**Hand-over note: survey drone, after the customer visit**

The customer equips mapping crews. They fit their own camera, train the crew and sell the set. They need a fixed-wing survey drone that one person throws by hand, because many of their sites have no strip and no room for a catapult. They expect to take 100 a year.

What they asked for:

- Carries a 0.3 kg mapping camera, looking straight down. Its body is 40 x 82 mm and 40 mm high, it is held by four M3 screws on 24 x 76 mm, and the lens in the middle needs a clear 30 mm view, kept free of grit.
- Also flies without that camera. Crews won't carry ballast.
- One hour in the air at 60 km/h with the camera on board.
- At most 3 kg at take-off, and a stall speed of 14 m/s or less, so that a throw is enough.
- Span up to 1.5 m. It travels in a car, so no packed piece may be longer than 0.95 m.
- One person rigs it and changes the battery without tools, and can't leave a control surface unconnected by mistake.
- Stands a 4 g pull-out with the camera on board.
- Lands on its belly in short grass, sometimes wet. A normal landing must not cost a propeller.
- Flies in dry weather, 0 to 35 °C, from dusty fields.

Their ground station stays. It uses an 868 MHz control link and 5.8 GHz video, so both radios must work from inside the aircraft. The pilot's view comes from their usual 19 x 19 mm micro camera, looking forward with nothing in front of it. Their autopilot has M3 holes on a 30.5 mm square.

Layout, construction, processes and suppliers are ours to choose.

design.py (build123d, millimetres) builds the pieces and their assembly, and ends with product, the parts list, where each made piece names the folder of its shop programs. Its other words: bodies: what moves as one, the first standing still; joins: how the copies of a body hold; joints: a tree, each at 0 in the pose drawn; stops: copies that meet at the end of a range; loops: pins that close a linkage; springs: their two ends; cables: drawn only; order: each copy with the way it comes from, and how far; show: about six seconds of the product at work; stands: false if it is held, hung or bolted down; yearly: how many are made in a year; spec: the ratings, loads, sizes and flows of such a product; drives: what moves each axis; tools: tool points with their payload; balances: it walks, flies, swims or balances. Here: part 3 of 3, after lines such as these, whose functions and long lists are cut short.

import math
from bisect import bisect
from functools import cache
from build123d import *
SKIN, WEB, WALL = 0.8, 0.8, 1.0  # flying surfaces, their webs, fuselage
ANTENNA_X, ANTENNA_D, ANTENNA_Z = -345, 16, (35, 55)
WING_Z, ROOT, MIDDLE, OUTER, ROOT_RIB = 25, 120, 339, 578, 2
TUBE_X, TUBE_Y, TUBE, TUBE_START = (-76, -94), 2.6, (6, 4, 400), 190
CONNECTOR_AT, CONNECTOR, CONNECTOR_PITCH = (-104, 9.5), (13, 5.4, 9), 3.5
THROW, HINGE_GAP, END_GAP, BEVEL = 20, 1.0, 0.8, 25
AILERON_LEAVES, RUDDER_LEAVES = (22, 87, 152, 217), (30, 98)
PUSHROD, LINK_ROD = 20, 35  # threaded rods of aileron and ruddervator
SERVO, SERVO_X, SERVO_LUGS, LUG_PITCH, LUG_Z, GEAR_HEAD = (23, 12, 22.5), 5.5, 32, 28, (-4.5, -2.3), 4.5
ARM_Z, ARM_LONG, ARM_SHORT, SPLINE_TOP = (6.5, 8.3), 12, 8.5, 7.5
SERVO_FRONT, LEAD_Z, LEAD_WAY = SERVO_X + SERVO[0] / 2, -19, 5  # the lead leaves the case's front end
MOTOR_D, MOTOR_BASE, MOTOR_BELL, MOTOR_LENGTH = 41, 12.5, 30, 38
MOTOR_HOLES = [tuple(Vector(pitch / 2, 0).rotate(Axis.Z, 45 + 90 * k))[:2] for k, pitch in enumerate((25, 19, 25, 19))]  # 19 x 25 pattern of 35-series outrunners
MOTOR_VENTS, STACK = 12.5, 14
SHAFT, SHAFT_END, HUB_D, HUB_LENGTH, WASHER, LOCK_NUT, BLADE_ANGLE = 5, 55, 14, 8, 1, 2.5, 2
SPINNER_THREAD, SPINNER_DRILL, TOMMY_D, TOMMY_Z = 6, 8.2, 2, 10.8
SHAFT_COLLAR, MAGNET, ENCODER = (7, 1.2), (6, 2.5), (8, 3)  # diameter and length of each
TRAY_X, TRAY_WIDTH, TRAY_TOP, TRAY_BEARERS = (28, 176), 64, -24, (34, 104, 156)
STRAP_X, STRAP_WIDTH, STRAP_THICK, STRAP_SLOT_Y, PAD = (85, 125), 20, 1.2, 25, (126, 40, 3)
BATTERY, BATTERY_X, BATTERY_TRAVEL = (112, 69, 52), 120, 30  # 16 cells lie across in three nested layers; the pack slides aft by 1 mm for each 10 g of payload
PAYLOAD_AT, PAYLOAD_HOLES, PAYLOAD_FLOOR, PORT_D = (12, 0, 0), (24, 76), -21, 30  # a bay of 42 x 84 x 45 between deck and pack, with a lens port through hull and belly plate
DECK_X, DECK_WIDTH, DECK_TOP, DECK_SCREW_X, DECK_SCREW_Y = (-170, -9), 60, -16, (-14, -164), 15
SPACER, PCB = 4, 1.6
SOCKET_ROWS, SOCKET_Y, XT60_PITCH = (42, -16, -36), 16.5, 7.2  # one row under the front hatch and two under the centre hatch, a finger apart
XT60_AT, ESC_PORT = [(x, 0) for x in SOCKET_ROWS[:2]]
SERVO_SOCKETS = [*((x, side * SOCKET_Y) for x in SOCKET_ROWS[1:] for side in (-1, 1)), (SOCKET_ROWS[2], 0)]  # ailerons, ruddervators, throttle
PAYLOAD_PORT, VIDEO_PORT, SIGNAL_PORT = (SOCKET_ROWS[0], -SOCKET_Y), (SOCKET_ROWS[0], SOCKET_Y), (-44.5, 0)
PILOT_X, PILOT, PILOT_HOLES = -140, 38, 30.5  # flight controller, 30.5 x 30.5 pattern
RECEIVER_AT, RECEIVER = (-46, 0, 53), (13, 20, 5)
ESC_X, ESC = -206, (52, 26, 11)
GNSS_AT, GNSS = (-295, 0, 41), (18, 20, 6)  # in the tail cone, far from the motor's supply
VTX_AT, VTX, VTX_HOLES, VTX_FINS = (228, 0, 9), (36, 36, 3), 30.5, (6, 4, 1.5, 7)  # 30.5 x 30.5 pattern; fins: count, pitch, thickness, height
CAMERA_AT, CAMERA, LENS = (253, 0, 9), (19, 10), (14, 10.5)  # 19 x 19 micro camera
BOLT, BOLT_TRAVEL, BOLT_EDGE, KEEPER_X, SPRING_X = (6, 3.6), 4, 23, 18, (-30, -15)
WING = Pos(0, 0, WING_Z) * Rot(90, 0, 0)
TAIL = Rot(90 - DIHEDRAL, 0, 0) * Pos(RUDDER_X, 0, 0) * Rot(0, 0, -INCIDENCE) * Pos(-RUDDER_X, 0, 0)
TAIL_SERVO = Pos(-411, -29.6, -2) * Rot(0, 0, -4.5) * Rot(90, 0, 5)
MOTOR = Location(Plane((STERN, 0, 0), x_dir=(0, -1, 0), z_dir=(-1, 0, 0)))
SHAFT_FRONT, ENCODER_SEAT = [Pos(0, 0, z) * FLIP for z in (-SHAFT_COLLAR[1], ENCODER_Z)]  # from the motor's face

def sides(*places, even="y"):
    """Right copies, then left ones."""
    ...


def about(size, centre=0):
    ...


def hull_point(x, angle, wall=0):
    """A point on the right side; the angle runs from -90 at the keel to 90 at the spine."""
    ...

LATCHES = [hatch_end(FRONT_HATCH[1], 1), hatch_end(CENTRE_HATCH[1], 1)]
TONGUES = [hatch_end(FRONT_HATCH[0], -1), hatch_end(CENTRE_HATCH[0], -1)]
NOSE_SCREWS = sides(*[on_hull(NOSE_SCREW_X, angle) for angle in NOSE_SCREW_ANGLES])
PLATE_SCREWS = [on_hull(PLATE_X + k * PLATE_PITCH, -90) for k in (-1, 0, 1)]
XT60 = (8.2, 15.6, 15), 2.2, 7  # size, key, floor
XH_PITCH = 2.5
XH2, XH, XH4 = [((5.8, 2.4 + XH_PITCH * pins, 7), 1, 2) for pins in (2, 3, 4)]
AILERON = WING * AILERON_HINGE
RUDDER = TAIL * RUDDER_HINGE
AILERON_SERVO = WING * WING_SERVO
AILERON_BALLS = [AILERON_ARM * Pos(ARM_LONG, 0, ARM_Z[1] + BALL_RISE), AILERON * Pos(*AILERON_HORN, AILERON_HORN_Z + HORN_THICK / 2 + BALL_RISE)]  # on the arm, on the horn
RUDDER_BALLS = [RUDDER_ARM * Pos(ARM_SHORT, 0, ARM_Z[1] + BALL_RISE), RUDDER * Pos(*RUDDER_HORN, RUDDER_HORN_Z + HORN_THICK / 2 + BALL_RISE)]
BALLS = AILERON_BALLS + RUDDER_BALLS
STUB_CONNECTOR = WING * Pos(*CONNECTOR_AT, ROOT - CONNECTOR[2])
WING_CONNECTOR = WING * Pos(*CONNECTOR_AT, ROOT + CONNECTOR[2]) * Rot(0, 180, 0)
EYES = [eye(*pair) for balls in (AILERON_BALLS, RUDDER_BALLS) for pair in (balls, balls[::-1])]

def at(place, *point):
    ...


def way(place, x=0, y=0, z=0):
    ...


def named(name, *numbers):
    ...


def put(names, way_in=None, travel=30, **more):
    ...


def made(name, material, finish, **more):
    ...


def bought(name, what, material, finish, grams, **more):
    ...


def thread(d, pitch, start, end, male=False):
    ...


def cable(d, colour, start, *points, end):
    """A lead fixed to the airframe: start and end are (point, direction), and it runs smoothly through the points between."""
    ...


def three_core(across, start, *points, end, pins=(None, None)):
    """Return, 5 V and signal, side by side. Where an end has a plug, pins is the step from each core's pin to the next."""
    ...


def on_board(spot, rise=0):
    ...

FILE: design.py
def harness():
    plug_top, xt60_top, pilot_top, esc_z = XH[0][2] + 2.2, XT60[0][2] + 8.2, DECK_TOP + SPACER + PCB + 4.2, DECK_TOP + 5
    esc_aft, esc_front = about(ESC[0], ESC_X)
    gnss_aft, gnss_front = [(x, 0, GNSS_AT[2] - 4) for x in about(GNSS[0], GNSS_AT[0])]
    port = lambda x, y: (PILOT_X + x * (PILOT / 2 - 3), y * (PILOT / 2 - 3), pilot_top)
    rightward = (0, -1, 0)
    board_pins, root_pins = (0, -XH_PITCH, 0), (CONNECTOR_PITCH, 0, 0)  # the signal is the right-hand pin of each servo socket, and the front pin at each wing root
    leads = []
    for k, side in enumerate((-1, 1)):
        own, colour, y = lambda place: sides(place)[k].position, ("black", "red")[k], side * XT60_PITCH / 2
        pack, inlet = Vector(BATTERY_X - BATTERY[0] / 2 + 7, y, TRAY_TOP + PAD[2] + BATTERY[2]), on_board((XT60_AT[0], y), xt60_top)
        out, pair = (0, side, 0), 8 + side * 1.6
        video = [(port(0, -1), UP), (-133, -23, 4), (-112, -34, 3), (-50, -42, 4)] if side < 0 else [(on_board(VIDEO_PORT, plug_top), UP), (-23, 25, 10)]
        leads += [
            cable(3.5, colour, (pack, UP), (pack + inlet) / 2 + Vector(0, 0, 25), end=(inlet, DOWN)),
            cable(3, colour, (on_board((ESC_PORT[0], y), xt60_top), UP), (-98, pair - 5, 28), (-117, pair - 1, 20), (-140, pair, 9), (-162, pair, -4), end=((esc_front, pair, esc_z), AFT)),
            *three_core(FORWARD, (on_board(SERVO_SOCKETS[k], plug_top), UP), (-87, side * 24, 17), (-100, side * 52, 32), end=(own(STUB_CONNECTOR), out), pins=(board_pins, root_pins)),
            *three_core(UP, (own(WING_CONNECTOR), out), own(WING * Pos(-104, 6, 170)), own(WING * Pos(-103, 4, 330)), own(AILERON_SERVO * Pos(SERVO_FRONT + 4.5, 0, LEAD_Z - 4.5)),
                        end=(own(AILERON_SERVO * Pos(SERVO_FRONT, 0, LEAD_Z)), AFT), pins=(root_pins, None)),
            *three_core(rightward, (on_board(SERVO_SOCKETS[2 + k], plug_top), UP), (-114, side * 17, 11), (-160, side * 18, 11), (-300, side * 14, 2), (-365, side * 14, -6), (-384, side * 14, -5),
                        end=(own(TAIL_SERVO * Pos(SERVO_FRONT, 0, LEAD_Z)), AFT), pins=(board_pins, None)),
            cable(2, "grey", *video, (-5, side * 46, 8), (30, side * 47, 8), (130, side * 43, 6), (172, side * 39, 5), (198, side * 23, 8), end=((VTX_AT[0] - VTX[2], side * VTX_HOLES / 2, VTX_AT[2]), FORWARD)),
            cable(1, "black", (Vector(RECEIVER_AT) + Vector(0, side * RECEIVER[1] / 2, -2), out), *(own(Pos(hull_point(RECEIVER_AT[0], angle, 4))) for angle in (55, 30, 5)),
                  end=(own(Pos(hull_point(RECEIVER_AT[0], -15, WALL + 0.6))), DOWN))]
    for k, colour in enumerate(("black", "red", "yellow")):
        spread = Vector(0, 0, 1.5).rotate(Axis.X, 120 * k)
        hole = lambda z: (MOTOR * Pos(0, -MOTOR_VENTS, z)).position + spread
        leads.append(cable(2.5, colour, ((esc_aft, 6 - 6 * k, esc_z), AFT), *(Vector(p) + spread for p in ((-300, 0, -16), (-400, 0, -16), (-445, 0, -14))), hole(-12), end=(hole(MOTOR_BASE + 2), AFT)))
    return leads + [
        *three_core(rightward, (on_board(SERVO_SOCKETS[4], plug_top), UP), (-114, -5, 11), (-150, -7, 5), end=((esc_front, -7, esc_z), AFT), pins=(board_pins, None)),
        cable(2, "grey", ((esc_aft, 10, esc_z), AFT), (-300, 6, -7), (-365, 0, -7), (-430, 0, -7), (-460, 0, -2), end=((MOTOR * ENCODER_SEAT * Pos(0, 0, ENCODER[1])).position, AFT)),
        cable(1, "grey", (on_board(SIGNAL_PORT), UP), (-118, 0, 1), end=(port(1, 0), DOWN)),
        cable(2, "grey", (port(0, 1), UP), (-133, 23, 4), (-112, 34, 3), (-70, 36, 6), (-48, 18, 22), end=(Vector(RECEIVER_AT) - Vector(0, 0, RECEIVER[2]), UP)),
        *three_core((0, 1, 0), (port(-1, 0), UP), (-163, -8, 14), (-185, -22, 22), (-215, -22, 28), (-255, -8, 34), end=(gnss_front, AFT)),
        cable(1.2, "black", (gnss_aft, AFT), (-320, 0, 29), (-337, 0, 23), end=((ANTENNA_X, 0, ANTENNA_Z[0]), UP)),
        cable(1, "black", (Vector(VTX_AT) + Vector(-VTX[2] / 2, 0, VTX[0] / 2), UP), end=(hull_point(VTX_AT[0] - VTX[2] / 2, 90, WALL + 0.6), UP)),
        cable(1.5, "black", (Vector(VTX_AT) - Vector(0, 0, 5), FORWARD), end=((CAMERA_AT[0] - CAMERA[1], 0, CAMERA_AT[2]), FORWARD))]


def one_side(k):
    """Bodies, joints, joins and steps of the right (0) or left (1) wing and tail."""
    hand, n = ("right", "left")[k], k + 1
    own = lambda place: sides(place)[k]
    inner, outer, wing_tip, aileron = [f"{hand.title()} {name}-1" for name in ("inner wing", "outer wing", "wing tip", "aileron")]
    first, second = 2 * k + 1, 2 * k + 2  # of pieces that a side has twice
    wing_leaves, tail_leaves = named("Hinge leaf", *range(6 * k + 1, 6 * k + 5)), named("Hinge leaf", 6 * k + 5, 6 * k + 6)
    pins = named("Leaf pin", *range(12 * k + 1, 12 * k + 13))  # for each leaf, the surface's pin and then the panel's
    wing_pins, tail_pins = pins[:8], pins[8:]
    wing_tubes, tail_tubes = named("Wing tube", first, second), [f"Long tail tube-{n}", f"Short tail tube-{n}"]
    fin, rudder, rib, plate = [f"{name}-{n}" for name in ("Tail panel", "Ruddervator", "Root rib", "Root plate")]
    output = lambda i: [f"Servo shaft-{i}", f"Servo arm-{i}", f"Arm screw-{i}"]
    ends = range(4 * k + 1, 4 * k + 5)  # ball links: the aileron's on arm and horn, then the ruddervator's
    ball = lambda j: [f"{name}-{ends[j]}" for name in ("Link ball", "Ball screw", "Ball nut")]
    hinge = lambda name, moves, place, on="airframe", **more: {"name": f"{hand} {name}", "type": "hinge", "on": on, "moves": f"{hand} {moves}", "at": at(own(place)), "axis": way(own(place), z=1 - 2 * k), **more}
    out, down, tail_out, servo_out = way(own(WING), z=1), way(own(AILERON_SERVO), y=2 * k - 1), way(own(TAIL), z=1), way(own(TAIL_SERVO), z=1)
    servo = lambda i, way_in: [put([f"Servo-{i}", f"Servo shaft-{i}"], way_in, 40)]
    arm = lambda i, way_in: [put(f"Servo arm-{i}", way_in), put(f"Arm screw-{i}", way_in)]
    link = lambda name, rod, *js: {"group": f"{hand} {name} link", "steps": [put(f"{rod}-{n}"), *(put(f"@link end {ends[j]}", way(own(EYES[j]), x=-1)) for j in js)]}
    bolt = lambda j, nut_way: [put(f"Ball screw-{ends[j]}", way(own(BALLS[j]), z=1), 14), put(f"Ball nut-{ends[j]}", path=[way(own(BALLS[j]), z=-2.85), nut_way])]
    return {
        "bodies": {f"{hand} aileron": [aileron, f"Aileron horn-{n}", *wing_pins[::2], *ball(1)], f"{hand} aileron arm": output(first) + ball(0),
                   f"{hand} aileron rod": [*named("Link eye", *ends[:2]), f"Aileron pushrod-{n}"],
                   f"{hand} ruddervator": [rudder, f"Ruddervator horn-{n}", *tail_pins[::2], *ball(3)], f"{hand} tail arm": output(second) + ball(2),
                   f"{hand} tail rod": [*named("Link eye", *ends[2:]), f"Link rod-{n}"]},
        "joints": [hinge("aileron", "aileron", AILERON * Pos(0, 0, AILERON_LEAVES[1]), range=[-THROW, THROW], flexes=wing_leaves[1]),
                   hinge("aileron servo", "aileron arm", AILERON_SERVO * Pos(0, 0, GEAR_HEAD / 2), range=[-35, 35]),
                   hinge("aileron rod", "aileron rod", AILERON_BALLS[0], on=f"{hand} aileron arm", type="ball"),
                   hinge("ruddervator", "ruddervator", RUDDER * Pos(0, 0, RUDDER_LEAVES[0]), range=[-THROW, THROW], flexes=tail_leaves[0]),
                   hinge("tail servo", "tail arm", TAIL_SERVO * Pos(0, 0, GEAR_HEAD / 2), range=[-40, 40]),
                   hinge("tail rod", "tail rod", RUDDER_BALLS[0], on=f"{hand} tail arm", type="ball")],
        "loops": [{"type": "ball", "between": [f"{hand} aileron rod", f"{hand} aileron"], "at": at(own(AILERON_BALLS[1])), "axis": way(own(AILERON), z=1)},
                  {"type": "ball", "between": [f"{hand} tail rod", f"{hand} ruddervator"], "at": at(own(RUDDER_BALLS[1])), "axis": way(own(RUDDER), z=1)}],
        # The servos work the surfaces through their links, 1.15 and 1.45 to 1; their own ranges are the controller's limits
        "drives": [{"joint": f"{hand} aileron", "by": [f"Servo-{first}", f"Servo shaft-{first}"], "rated": 0.1, "peak": 0.23, "speed": 430},
                   {"joint": f"{hand} ruddervator", "by": [f"Servo-{second}", f"Servo shaft-{second}"], "rated": 0.12, "peak": 0.28, "speed": 335}],
        "slings": [[leaf, "airframe", f"{hand} {surface}"] for surface, strips in (("aileron", wing_leaves), ("ruddervator", tail_leaves)) for leaf in strips],
        # Glue is epoxy on primed nylon. Each hinge leaf is bedded in epoxy paste, 0.15 a side, with its fold waxed; it is then drilled through the pin holes, and pinned
        # A wing servo is held on its cover by double-sided tape
        "joins": [[a, b, "glue"] for a, b in [
            (plate, "Centre fuselage-1"), (f"Wing latch-{n}", "Centre fuselage-1"), (rib, inner), (f"Root plug-{n}", rib), (inner, outer), (outer, wing_tip),
            *((t, piece) for t in wing_tubes for piece in (inner, outer, wing_tip)),
            (f"Servo-{first}", f"Servo cover-{n}"), (f"Aileron horn-{n}", aileron), (f"Ruddervator horn-{n}", rudder), (fin, "Tail cone-1"),
            *((t, "Tail cone-1") for t in tail_tubes), *((t, fin) for t in tail_tubes), *((leaf, outer) for leaf in wing_leaves), (wing_leaves[1], aileron),
            *((leaf, fin) for leaf in tail_leaves), (tail_leaves[0], rudder), *zip(pins, [aileron, outer] * 4 + [rudder, fin] * 2)]] + [[rib, f"Wing latch-{n}", "snap"]],
        "stub": [put(f"Root socket-{n}", out), put(plate, out), put(f"Wing latch-{n}", out, 70)],
        "wing": [{"group": f"{hand} wing servo", "steps": servo(first, None) + arm(first, way(own(AILERON_SERVO), z=1)) + [put(f"Servo cover-{n}", down)]},
                 {"group": f"{hand} wing", "steps": [
                     put(inner), put(wing_tubes, out, 160), put(outer, out, 260), put(wing_tip, out), put(rib, way(own(WING), z=-1)), put(f"Root plug-{n}", way(own(WING), z=-1)),
                     put(wing_leaves, way(own(AILERON), x=-1)), put(aileron, (-1, 0, 0), 40), put(wing_pins, UP),
                     put(f"Aileron horn-{n}", down), put(f"@{hand} wing servo", down), put(named("Cover screw", first, second), down),
                     put(f"@{hand} aileron link", down), *bolt(0, [0, 0, -12]), *bolt(1, [0, 0, -12])]}],
        "link": [*({"group": f"link end {i}", "steps": [put([f"Link eye-{i}", f"Link ball-{i}"])]} for i in ends), link("aileron", "Aileron pushrod", 0, 1), link("tail", "Link rod", 2, 3)],
        "tail": [*servo(second, servo_out), put(f"Servo bezel-{n}", servo_out), put(named("Servo screw", first, second), servo_out), *arm(second, servo_out),
                 put(tail_tubes, tail_out, 60), put(fin, tail_out, 140), put(tail_leaves, way(own(RUDDER), x=-1)), put(rudder, way(own(TAIL), x=-1), 50),
                 put(tail_pins, way(own(RUDDER), y=1), 12), put(f"Ruddervator horn-{n}", way(own(RUDDER), y=2 * k - 1)),
                 put(f"@{hand} tail link", (0, 2 * k - 1, 0)), *bolt(2, way(own(BALLS[2]), y=12 - 24 * k)), *bolt(3, way(own(BALLS[3]), y=24 * k - 12))],
        "rig": [put(f"@{hand} wing", out, 160)],
    }


UP, DOWN, FORWARD, AFT = (0, 0, 1), (0, 0, -1), (1, 0, 0), (-1, 0, 0)
RIGHT, LEFT = one_side(0), one_side(1)
GREY, DARK, BLACK = "#c4c5c7 plastic", "#333436 plastic", "black plastic"
SERVO_UNIT = "metal-geared digital micro servo 23 x 12, 5 V 0.6 A, 0.2 N m, 500 deg/s, travel 120 deg"
MOTOR_UNIT = "brushless outrunner motor 3514, 780 rpm/V, 16.8 V 25 A 400 W, two ball bearings"
LINK_UNIT = "ball link M2 with bored 4.8 ball"
HATCHES = ("front", "centre")
INSERTS = {"Front fuselage-1": named("Insert", 1, 2, 3, 4, 6, 7), "Centre fuselage-1": named("Insert", 5, 10, 11, 12, 13), "Firewall-1": named("Insert", 8, 9)}
SLEEVES = named("Motor sleeve", 1, 2, 3, 4)
PLUGS = [("Battery", 1), ("Drive", 1), ("Video", 1), *(("Servo", n) for n in range(1, 6))]
SOCKETS = ["Payload socket-1", *(f"{name} socket-{n}" for name, n in PLUGS)]


def hatch_steps(k):
    name, n, latch, tongue = HATCHES[k], k + 1, LATCHES[k], TONGUES[k]
    lid = {"group": f"{name} hatch", "steps": [put(f"{name.title()} hatch-1"), put(f"Latch bolt-{n}", way(latch, z=-1)), put(f"Latch spring-{n}", way(latch, z=-1)), put(f"Latch case-{n}", way(latch, z=-1))]}
    return [lid, put(f"@{name} hatch", turn={"at": at(tongue, BOLT_EDGE, 0, 3.4), "axis": way(tongue, y=1), "angle": 10}, path=[way(tongue, x=-10), [0, 0, 60]], aside={f"Latch bolt-{n}": way(latch, x=-BOLT_TRAVEL)})]


product = {
    "name": "Fixed-wing survey drone",
    "yearly": 100,
    "balances": True,
    "stands": False,  # it runs in the hand or in the air; at rest it lies on belly plate and fin, with the propeller parked level
    "pieces": {
        **{k: v for name in ("Centre fuselage", "Front fuselage", "Tail cone", "Nose", "Right inner wing", "Right outer wing", "Right wing tip", "Left inner wing", "Left outer wing", "Left wing tip", "Tail panel")
           for k, v in made(name, "PA12", GREY).items()},
        **{k: v for name in ("Nose tip", "Firewall", "Magnet holder", "Front hatch", "Centre hatch", "Belly plate", "Port cap", "Right aileron", "Left aileron", "Ruddervator") for k, v in made(name, "PA12", DARK).items()},
        **made("Root plate", "plywood", "#c4c5c7 paint"),
        **made("Root rib", "plywood", "#c4c5c7 paint"),
        **{k: v for name in ("Ventral fin", "Camera bracket", "Latch case", "Latch bolt", "Wing latch", "Servo cover", "Servo bezel", "Aileron horn", "Ruddervator horn") for k, v in made(name, "PETG", BLACK).items()},
        **made("Battery tray", "plywood", "plywood"),
        **made("Deck", "plywood", "plywood"),
        **made("Battery pad", "rubber", "black rubber"),
        **made("Latch spring", "stainless steel 304", "stainless steel"),
        **made("Spinner nut", "aluminium 6061-T6", "aluminium", threads=[thread(SHAFT, 0.8, (0, 0, 0), (0, 0, SPINNER_THREAD))]),
        **made("Power board", "FR4", "green"),
        **bought("Main spar", "carbon tube 10 x 8 x 530", "carbon fibre", BLACK, 23),
        **bought("Wing tube", "carbon tube 6 x 4 x 400", "carbon fibre", BLACK, 9.7),
        **bought("Long tail tube", "carbon tube 4 x 2.5 x 170", "carbon fibre", BLACK, 2),
        **bought("Short tail tube", "carbon tube 4 x 2.5 x 85", "carbon fibre", BLACK, 1),
        **bought("Port window", "optical glass window 35 x 2, anti-reflection coated", "glass", "clear", 4.8),
        **bought("Lens ring", "soft closed-cell EPDM foam ring 38 x 31 x 12, self-adhesive", "rubber", "black rubber", 0.6),
        **bought("Hinge leaf", "polyester fleece hinge 25 x 20", "fabric", "white fabric", 0.15),
        **bought("Servo", SERVO_UNIT, "PA6", BLACK, 11.5),
        **bought("Servo shaft", SERVO_UNIT, "brass C360", "brass", 1.2, threads=[thread(2, 0.4, (0, 0, SPLINE_TOP), (0, 0, SPLINE_TOP - 5))]),
        **bought("Servo arm", "splined arm for a micro servo", "PA6", GREY, 0.3),
        **bought("Link ball", LINK_UNIT, "brass C360", "nickel", 0.3),
        **bought("Link eye", LINK_UNIT, "PA6", GREY, 0.2),
        **bought("Aileron pushrod", f"threaded stud M2 x {PUSHROD}", "stainless steel 304", "stainless steel", 0.35, threads=[thread(2, -0.4, (0, 0, 0), (0, 0, PUSHROD), True)]),
        **bought("Link rod", f"threaded stud M2 x {LINK_ROD}", "stainless steel 304", "stainless steel", 0.6, threads=[thread(2, -0.4, (0, 0, 0), (0, 0, LINK_ROD), True)]),
        **bought("Motor stator", MOTOR_UNIT, "aluminium 6061-T6", "black paint", 75, threads=[thread(3, 0.5, (x, y, 0), (x, y, 6)) for x, y in MOTOR_HOLES]),
        **bought("Motor rotor", MOTOR_UNIT, "steel C45", "black paint", 50, threads=[thread(SHAFT, 0.8, (0, 0, SHAFT_END), (0, 0, MOTOR_LENGTH + HUB_LENGTH - 2), True)]),
        **bought("Motor sleeve", "knurled brass compression limiter 5 x 3.2 x 4", "brass C360", "brass", 0.4),
        **bought("Encoder", "absolute magnetic angle encoder 8 x 3, potted, 12 bit, 5 V 0.1 W, to 30000 rpm, with shielded lead and keyed plug", "aluminium 6061-T6", "aluminium", 0.4),
        **bought("Propeller", "propeller 10 x 6 inch", "PA6-GF30", "#6a6b6d plastic", 13),
        **bought("Battery", "lithium-ion battery pack 4S4P 18650, 14.4 V 14 Ah, with 40 A fuse, protection and thermistor, charged outside the airframe", "PVC", "blue plastic", 780),
        **bought("Battery strap", "hook-and-loop strap 20 wide", "fabric", "red fabric", 3),
        **bought("Flight controller", "flight controller 30.5 x 30.5, 5 V 1 W, coated, with gyroscope, accelerometer and foam-covered barometer", "FR4", "dark blue plastic", 9),
        **bought("Speed controller", "brushless speed controller 40 A, 2 to 6 cells, potted, with heat sink, encoder input and propeller parking", "aluminium 6061-T6", "red paint", 36),
        **bought("Receiver", "long-range control and telemetry receiver 868 MHz, 5 V 0.5 W, with wire dipole", "ABS", BLACK, 3),
        **bought("Satellite receiver", "GNSS receiver with compass, 5 V 0.3 W", "ABS", BLACK, 5),
        **bought("Antenna", "helical GNSS antenna 16 x 20", "ABS", BLACK, 6),
        **bought("Video transmitter", "video transmitter 5.8 GHz, 7 to 26 V 3 W, 30.5 x 30.5, with finned heat sink and whip aerial", "aluminium 6061-T6", "aluminium", 17),
        **bought("Camera", "micro camera 19 x 19, 5 V 1 W", "ABS", BLACK, 8, threads=[thread(2, 0.4, (-CAMERA[1] / 2, s * CAMERA[0] / 2, 0), (-CAMERA[1] / 2, s * (CAMERA[0] / 2 - 5), 0)) for s in (-1, 1)]),
        **bought("Battery socket", "XT60 board connector, 60 A", "PA6", "yellow plastic", 3.5),
        **bought("Battery plug", "XT60 cable plug, 60 A", "PA6", "yellow plastic", 3.5),
        **bought("Drive socket", "XT60 female board connector, 60 A", "PA6", "yellow plastic", 3.5),  # the other gender than the pack's, so that the plugs can't be swapped
        **bought("Drive plug", "XT60 male cable plug, 60 A", "PA6", "yellow plastic", 3.5),
        **bought("Video socket", "JST XH socket, 2 pins, 3 A", "PA6", "white plastic", 0.2),
        **bought("Video plug", "JST XH plug, 2 pins, 3 A", "PA6", "white plastic", 0.15),
        **bought("Payload socket", "JST XH socket, 4 pins, 3 A", "PA6", "white plastic", 0.4),
        **bought("Servo socket", "JST XH socket, 3 pins, 3 A", "PA6", "white plastic", 0.3),
        **bought("Servo plug", "JST XH plug, 3 pins, 3 A", "PA6", "white plastic", 0.2),
        **bought("Root socket", "MR30 panel socket with ears, 3 pins", "PA6", "yellow plastic", 1.2),
        **bought("Root plug", "MR30 plug, 3 pins", "PA6", "yellow plastic", 1.2),
        **bought("Spacer", "nylon spacer 6 x 3.2 x 4", "PA6", "white plastic", 0.1),
        "Encoder magnet": {"bought": "MAGNET 6x2.5"},  # N35SH, magnetised across its diameter
        "Insert": {"bought": "INSERT M3x4"},
        "Leaf pin": {"bought": "ISO2338 2x4", "finish": "stainless steel"},
        "Fin screw": {"bought": "TAPPING 2.2x9.5"},
        "Nose screw": {"bought": "ISO7380 M3x6", "finish": "blackened steel"},
        "Plate screw": {"bought": "ISO10642 M3x6", "finish": "blackened steel"},
        "Arm screw": {"bought": "ISO7045 M2x4"},
        "Camera screw": {"bought": "ISO7045 M2x6"},
        "Bracket screw": {"bought": "TAPPING 2.2x9.5"},
        "Cover screw": {"bought": "TAPPING 2.2x9.5", "finish": "blackened steel"},
        "Servo screw": {"bought": "TAPPING 2.2x13", "finish": "blackened steel"},
        "Ball screw": {"bought": "ISO4762 M2x10"},
        "Ball nut": {"bought": "ISO10511 M2"},
        "Motor washer": {"bought": "ISO7089 M3"},
        "Motor screw": {"bought": "ISO4762 M3x10"},  # set with threadlocker, as are the firewall's
        "Firewall screw": {"bought": "ISO7380 M3x8", "finish": "blackened steel"},
        "Propeller washer": {"bought": "ISO7089 M5"},
        "Lock nut": {"bought": "ISO4035 M5"},
        "Deck screw": {"bought": "TAPPING 2.9x9.5"},
        "Transmitter screw": {"bought": "TAPPING 2.9x9.5"},
        "Board screw": {"bought": "ISO7045 M3x14"},
        "Board nut": {"bought": "ISO10511 M3"},
    },
    "bodies": {"airframe": ["Centre fuselage-1"], **RIGHT["bodies"], **LEFT["bodies"],
               "propeller": ["Motor rotor-1", "Magnet holder-1", "Encoder magnet-1", "Propeller-1", "Propeller washer-1", "Lock nut-1", "Spinner nut-1"], "front bolt": ["Latch bolt-1"], "centre bolt": ["Latch bolt-2"]},
    "joints": [*RIGHT["joints"], *LEFT["joints"],
               {"name": "propeller", "type": "hinge", "on": "airframe", "moves": "propeller", "at": at(MOTOR, 0, 0, MOTOR_BASE), "axis": FORWARD},
               *({"name": f"{name} latch", "type": "slide", "on": "airframe", "moves": f"{name} bolt", "at": at(place, 0, 0, -2), "axis": way(place, x=-1), "range": [0, BOLT_TRAVEL]} for name, place in zip(HATCHES, LATCHES))],
    "stops": [{"joint": f"{name} latch", "at": end, "between": [f"Latch bolt-{k + 1}", f"{name.title()} hatch-1"]} for k, name in enumerate(HATCHES) for end in (0, BOLT_TRAVEL)],
    "springs": [{"copy": f"Latch spring-{k + 1}", "from": ["airframe", at(place, SPRING_X[0], 0, -2)], "to": [f"{name} bolt", at(place, SPRING_X[1], 0, -2)]} for k, (name, place) in enumerate(zip(HATCHES, LATCHES))],
    "loops": RIGHT["loops"] + LEFT["loops"],
    "drives": [*RIGHT["drives"], *LEFT["drives"], {"joint": "propeller", "by": ["Motor stator-1", "Motor rotor-1"], "rated": 0.2, "peak": 0.28, "speed": 65000}],
    # The user's mapping camera is screwed to the bay's four inserts and looks down through the window; the port's cap comes out, and the belly plate stays on
    # The balance point is at x = -69, with the pack against its bulkhead, and with the full payload and the pack slid aft; the neutral point is at -88
    # With the full payload the ruddervators trim 2 degrees up at 18 m/s, 6 at 15 m/s and 9 at 13.4 m/s, of their 20
    "tools": [{"on": "Centre fuselage-1", "at": at(Pos(PAYLOAD_AT)), "payload_kg": 0.3}],
    "joins": [*RIGHT["joins"], *LEFT["joins"],
              *([a, b, "glue"] for a, b in [
                  ("Front fuselage-1", "Centre fuselage-1"), ("Tail cone-1", "Centre fuselage-1"), ("Nose tip-1", "Nose-1"), ("Ventral fin-1", "Tail cone-1"), ("Antenna-1", "Tail cone-1"),
                  ("Latch case-1", "Front hatch-1"), ("Latch case-2", "Centre hatch-1"), ("Battery pad-1", "Battery tray-1"),
                  ("Port window-1", "Centre fuselage-1"),  # bedded in silicone all round
                  ("Lens ring-1", "Port window-1"),  # by its own adhesive; it peels off to let the tray out
                  ("Magnet holder-1", "Motor rotor-1"), ("Encoder magnet-1", "Magnet holder-1"),  # with epoxy for 120 C
                  ("Encoder-1", "Firewall-1"),  # bedded in neutral silicone, so that it pulls out
                  # These three are held by double-sided tape, and peel off
                  ("Receiver-1", "Centre fuselage-1"), ("Speed controller-1", "Centre fuselage-1"), ("Satellite receiver-1", "Tail cone-1")]),
              ["Port cap-1", "Centre fuselage-1", "snap"],
              *([insert, piece, "press"] for piece, inserts in INSERTS.items() for insert in inserts),  # knurled and melted in
              *([sleeve, "Firewall-1", "press"] for sleeve in SLEEVES),  # melted in likewise, flush with the motor's face
              *([f"Battery strap-{n}", other, "tie"] for n in (1, 2) for other in ("Battery-1", "Battery tray-1")),
              # Plugs hold by their sprung contacts, and pull out by hand
              *([f"{name} plug-{n}", f"{name} socket-{n}", "press"] for name, n in PLUGS), *([name, "Power board-1", "solder"] for name in SOCKETS)],

    # Pack, 14.4 V (16.8 V full), 30 A: battery with its 40 A fuse > XT60 plug, the isolator > shunt on the power board > XT60 drive plug > paired leads > speed controller (40 A) > three phase leads > motor (25 A).
    # Four branches leave the pack rail on the power board, each by a fuse of its own, so that a short in one leaves the others alive:
    # Servo 5 V, 3 A (F1, 3 A, converter U2): four servos (0.6 A each) by their sockets, the wing's two through the root connectors.
    # Logic 5 V, 1 A (F2, 1 A, converter U3): flight controller by the ribbon (0.35 A), and from it, each by a lead, receiver and satellite receiver (coax to its antenna).
    # Video, pack voltage (F3, 1 A): lead on the left > video transmitter (0.2 A; at 25 mW until the motor is armed), which feeds the camera 5 V by the camera's lead. Its data lead is on the right.
    # Payload, pack voltage (F4, 1 A): the payload's socket, which also carries the shutter pulse.
    # The ribbon brings the five control pulses and the shutter pulse, and takes current and voltage back. The receiver's dipole and the video whip lie inside the nylon shell.
    # Encoder 5 V, from the speed controller (20 mA): the encoder's shielded lead, which brings the shaft's angle back.
    # Launch: the autopilot keeps the throttle shut until it has sensed 15 m/s2 forward, 0.5 s more have passed and the ground speed is over 4 m/s.
    # Landing: with the throttle shut, the speed controller brakes the propeller, turns it to the park angle and holds it there, within 3 degrees of level and with 5 A at most, until it is disarmed on the ground.
    # The park angle is taught to the speed controller with the blades level, each time that a propeller is clamped on.
    # Stop: the transmitter's switch disarms the throttle pulse, and the speed controller brakes the propeller. On a lost link the autopilot flies back to the launch point.
    "cables": harness(),
    "spec": {"size": [823, 1315, None], "grams": 2200, "volts": 14.4, "watts": 360,
             "loads": [{"on": "Right inner wing-1", "newtons": 35, "way": UP, "at": at(WING, sum(TUBE_X) / 2, TUBE_Y, MIDDLE - 5)},  # a wing's lift at 4 g
                       {"on": "Motor stator-1", "newtons": 17, "way": FORWARD}]},  # full thrust
    "order": [
        {"group": "power board", "steps": [put("Power board-1"), put(SOCKETS, UP)]},
        {"group": "deck", "steps": [put("Deck-1"), put(named("Spacer", *range(1, 9)), UP), put("@power board", UP), put("Flight controller-1", UP), put(named("Board screw", *range(1, 9)), UP),
                                    put(named("Board nut", *range(1, 9)), DOWN)]},
        {"group": "outrunner", "steps": [put(["Motor stator-1", "Motor rotor-1"]), put("Magnet holder-1", FORWARD), put("Encoder magnet-1", FORWARD)]},
        {"group": "motor", "steps": [put("Firewall-1"), put(INSERTS["Firewall-1"], UP), put(SLEEVES, AFT), put("@outrunner", AFT),
                                     put(named("Motor washer", 1, 2, 3, 4), FORWARD), put(named("Motor screw", 1, 2, 3, 4), FORWARD), put("Encoder-1", FORWARD)]},
        *RIGHT["link"], *LEFT["link"],
        {"group": "tail", "steps": [put("Tail cone-1"), put("Ventral fin-1", DOWN), put("Fin screw-1", DOWN), put("Antenna-1", UP), put("Satellite receiver-1", path=[[0, 0, -8], [80, 0, 0]]),
                                    *RIGHT["tail"], *LEFT["tail"]]},
        {"group": "camera", "steps": [put("Camera bracket-1"), put("Camera-1", FORWARD), put("Camera screw-1", (0, -1, 0)), put("Camera screw-2", (0, 1, 0))]},
        {"group": "nose", "steps": [put("Nose-1"), put("Nose tip-1", FORWARD), put("@camera", AFT, 75), put(named("Bracket screw", 1, 2), AFT, 60),
                                    put("Video transmitter-1", AFT, 50), put(named("Transmitter screw", 1, 2, 3, 4), AFT, 50)]},
        {"group": "front", "steps": [put("Front fuselage-1"), *(put(f"Insert-{n}", way(place, z=1)) for n, place in enumerate(NOSE_SCREWS + PLATE_SCREWS, 1) if n != 5)]},
        {"group": "tray", "steps": [put("Battery tray-1"), put("Battery pad-1", UP), put("Battery-1", UP), put(named("Battery strap", 1, 2), in_place="threaded")]},  # on the bench, where the slots are open from below
        *RIGHT["wing"], *LEFT["wing"],
        put("Centre fuselage-1"), put("Insert-5", way(PLATE_SCREWS[0], z=1)), put(INSERTS["Centre fuselage-1"][1:], UP, 90), put("Port window-1", UP, 100),
        *RIGHT["stub"], *LEFT["stub"], put("@tail", AFT), put("@front", FORWARD),
        put("Receiver-1", path=[[0, 0, -8], [80, 0, 0], [0, 0, 40]]), put("Speed controller-1", path=[[0, 0, 20], [35, 0, 0], [0, 0, 70]]),
        put("@deck", path=[[0, 0, 8], [166, 0, 0], [0, 0, 90]]), put(named("Deck screw", 1, 2, 3, 4), UP, 90),
        put(["Drive plug-1", *named("Servo plug", *range(1, 6))], UP, 80),
        put("Belly plate-1", DOWN), *(put(f"Plate screw-{n}", way(place, z=1)) for n, place in enumerate(PLATE_SCREWS, 1)), put("Port cap-1", DOWN),
        put("@nose", FORWARD), *(put(f"Nose screw-{n}", way(place, z=1)) for n, place in enumerate(NOSE_SCREWS, 1)),
        put(named("Main spar", 1, 2), (0, -1, 0), 400), *RIGHT["rig"], *LEFT["rig"],
        put("@tray", path=[[-12, 0, 0], [0, 0, 100]]), put(named("Deck screw", 5, 6), UP, 100), put("Lens ring-1", UP, 100), put(["Video plug-1", "Battery plug-1"], path=[[0, 0, 10], [20, 0, 0], [0, 0, 70]]),
        *hatch_steps(0), *hatch_steps(1),
        put("@motor", AFT, 40), put(named("Firewall screw", 1, 2), UP), put("Propeller-1", AFT), put("Propeller washer-1", AFT), put("Lock nut-1", AFT), put("Spinner nut-1", AFT),
    ],
    "show": [
        {"move": {"propeller": 720, "right aileron": 20, "left aileron": -20}, "seconds": 1, "steady": True},
        {"move": {"propeller": 1800, "right aileron": -20, "left aileron": 20}, "seconds": 1.2, "steady": True},
        {"move": {"propeller": 2880, "right aileron": 0, "left aileron": 0, "right ruddervator": 20, "left ruddervator": 20}, "seconds": 1, "steady": True},
        {"move": {"propeller": 3960, "right ruddervator": -20, "left ruddervator": -20}, "seconds": 1, "steady": True},
        {"move": {"propeller": 5040, "right ruddervator": 20, "left ruddervator": -20}, "seconds": 1, "steady": True},
        {"move": {"propeller": 6120, "right ruddervator": 0, "left ruddervator": 0}, "seconds": 1, "steady": True},
    ],
}
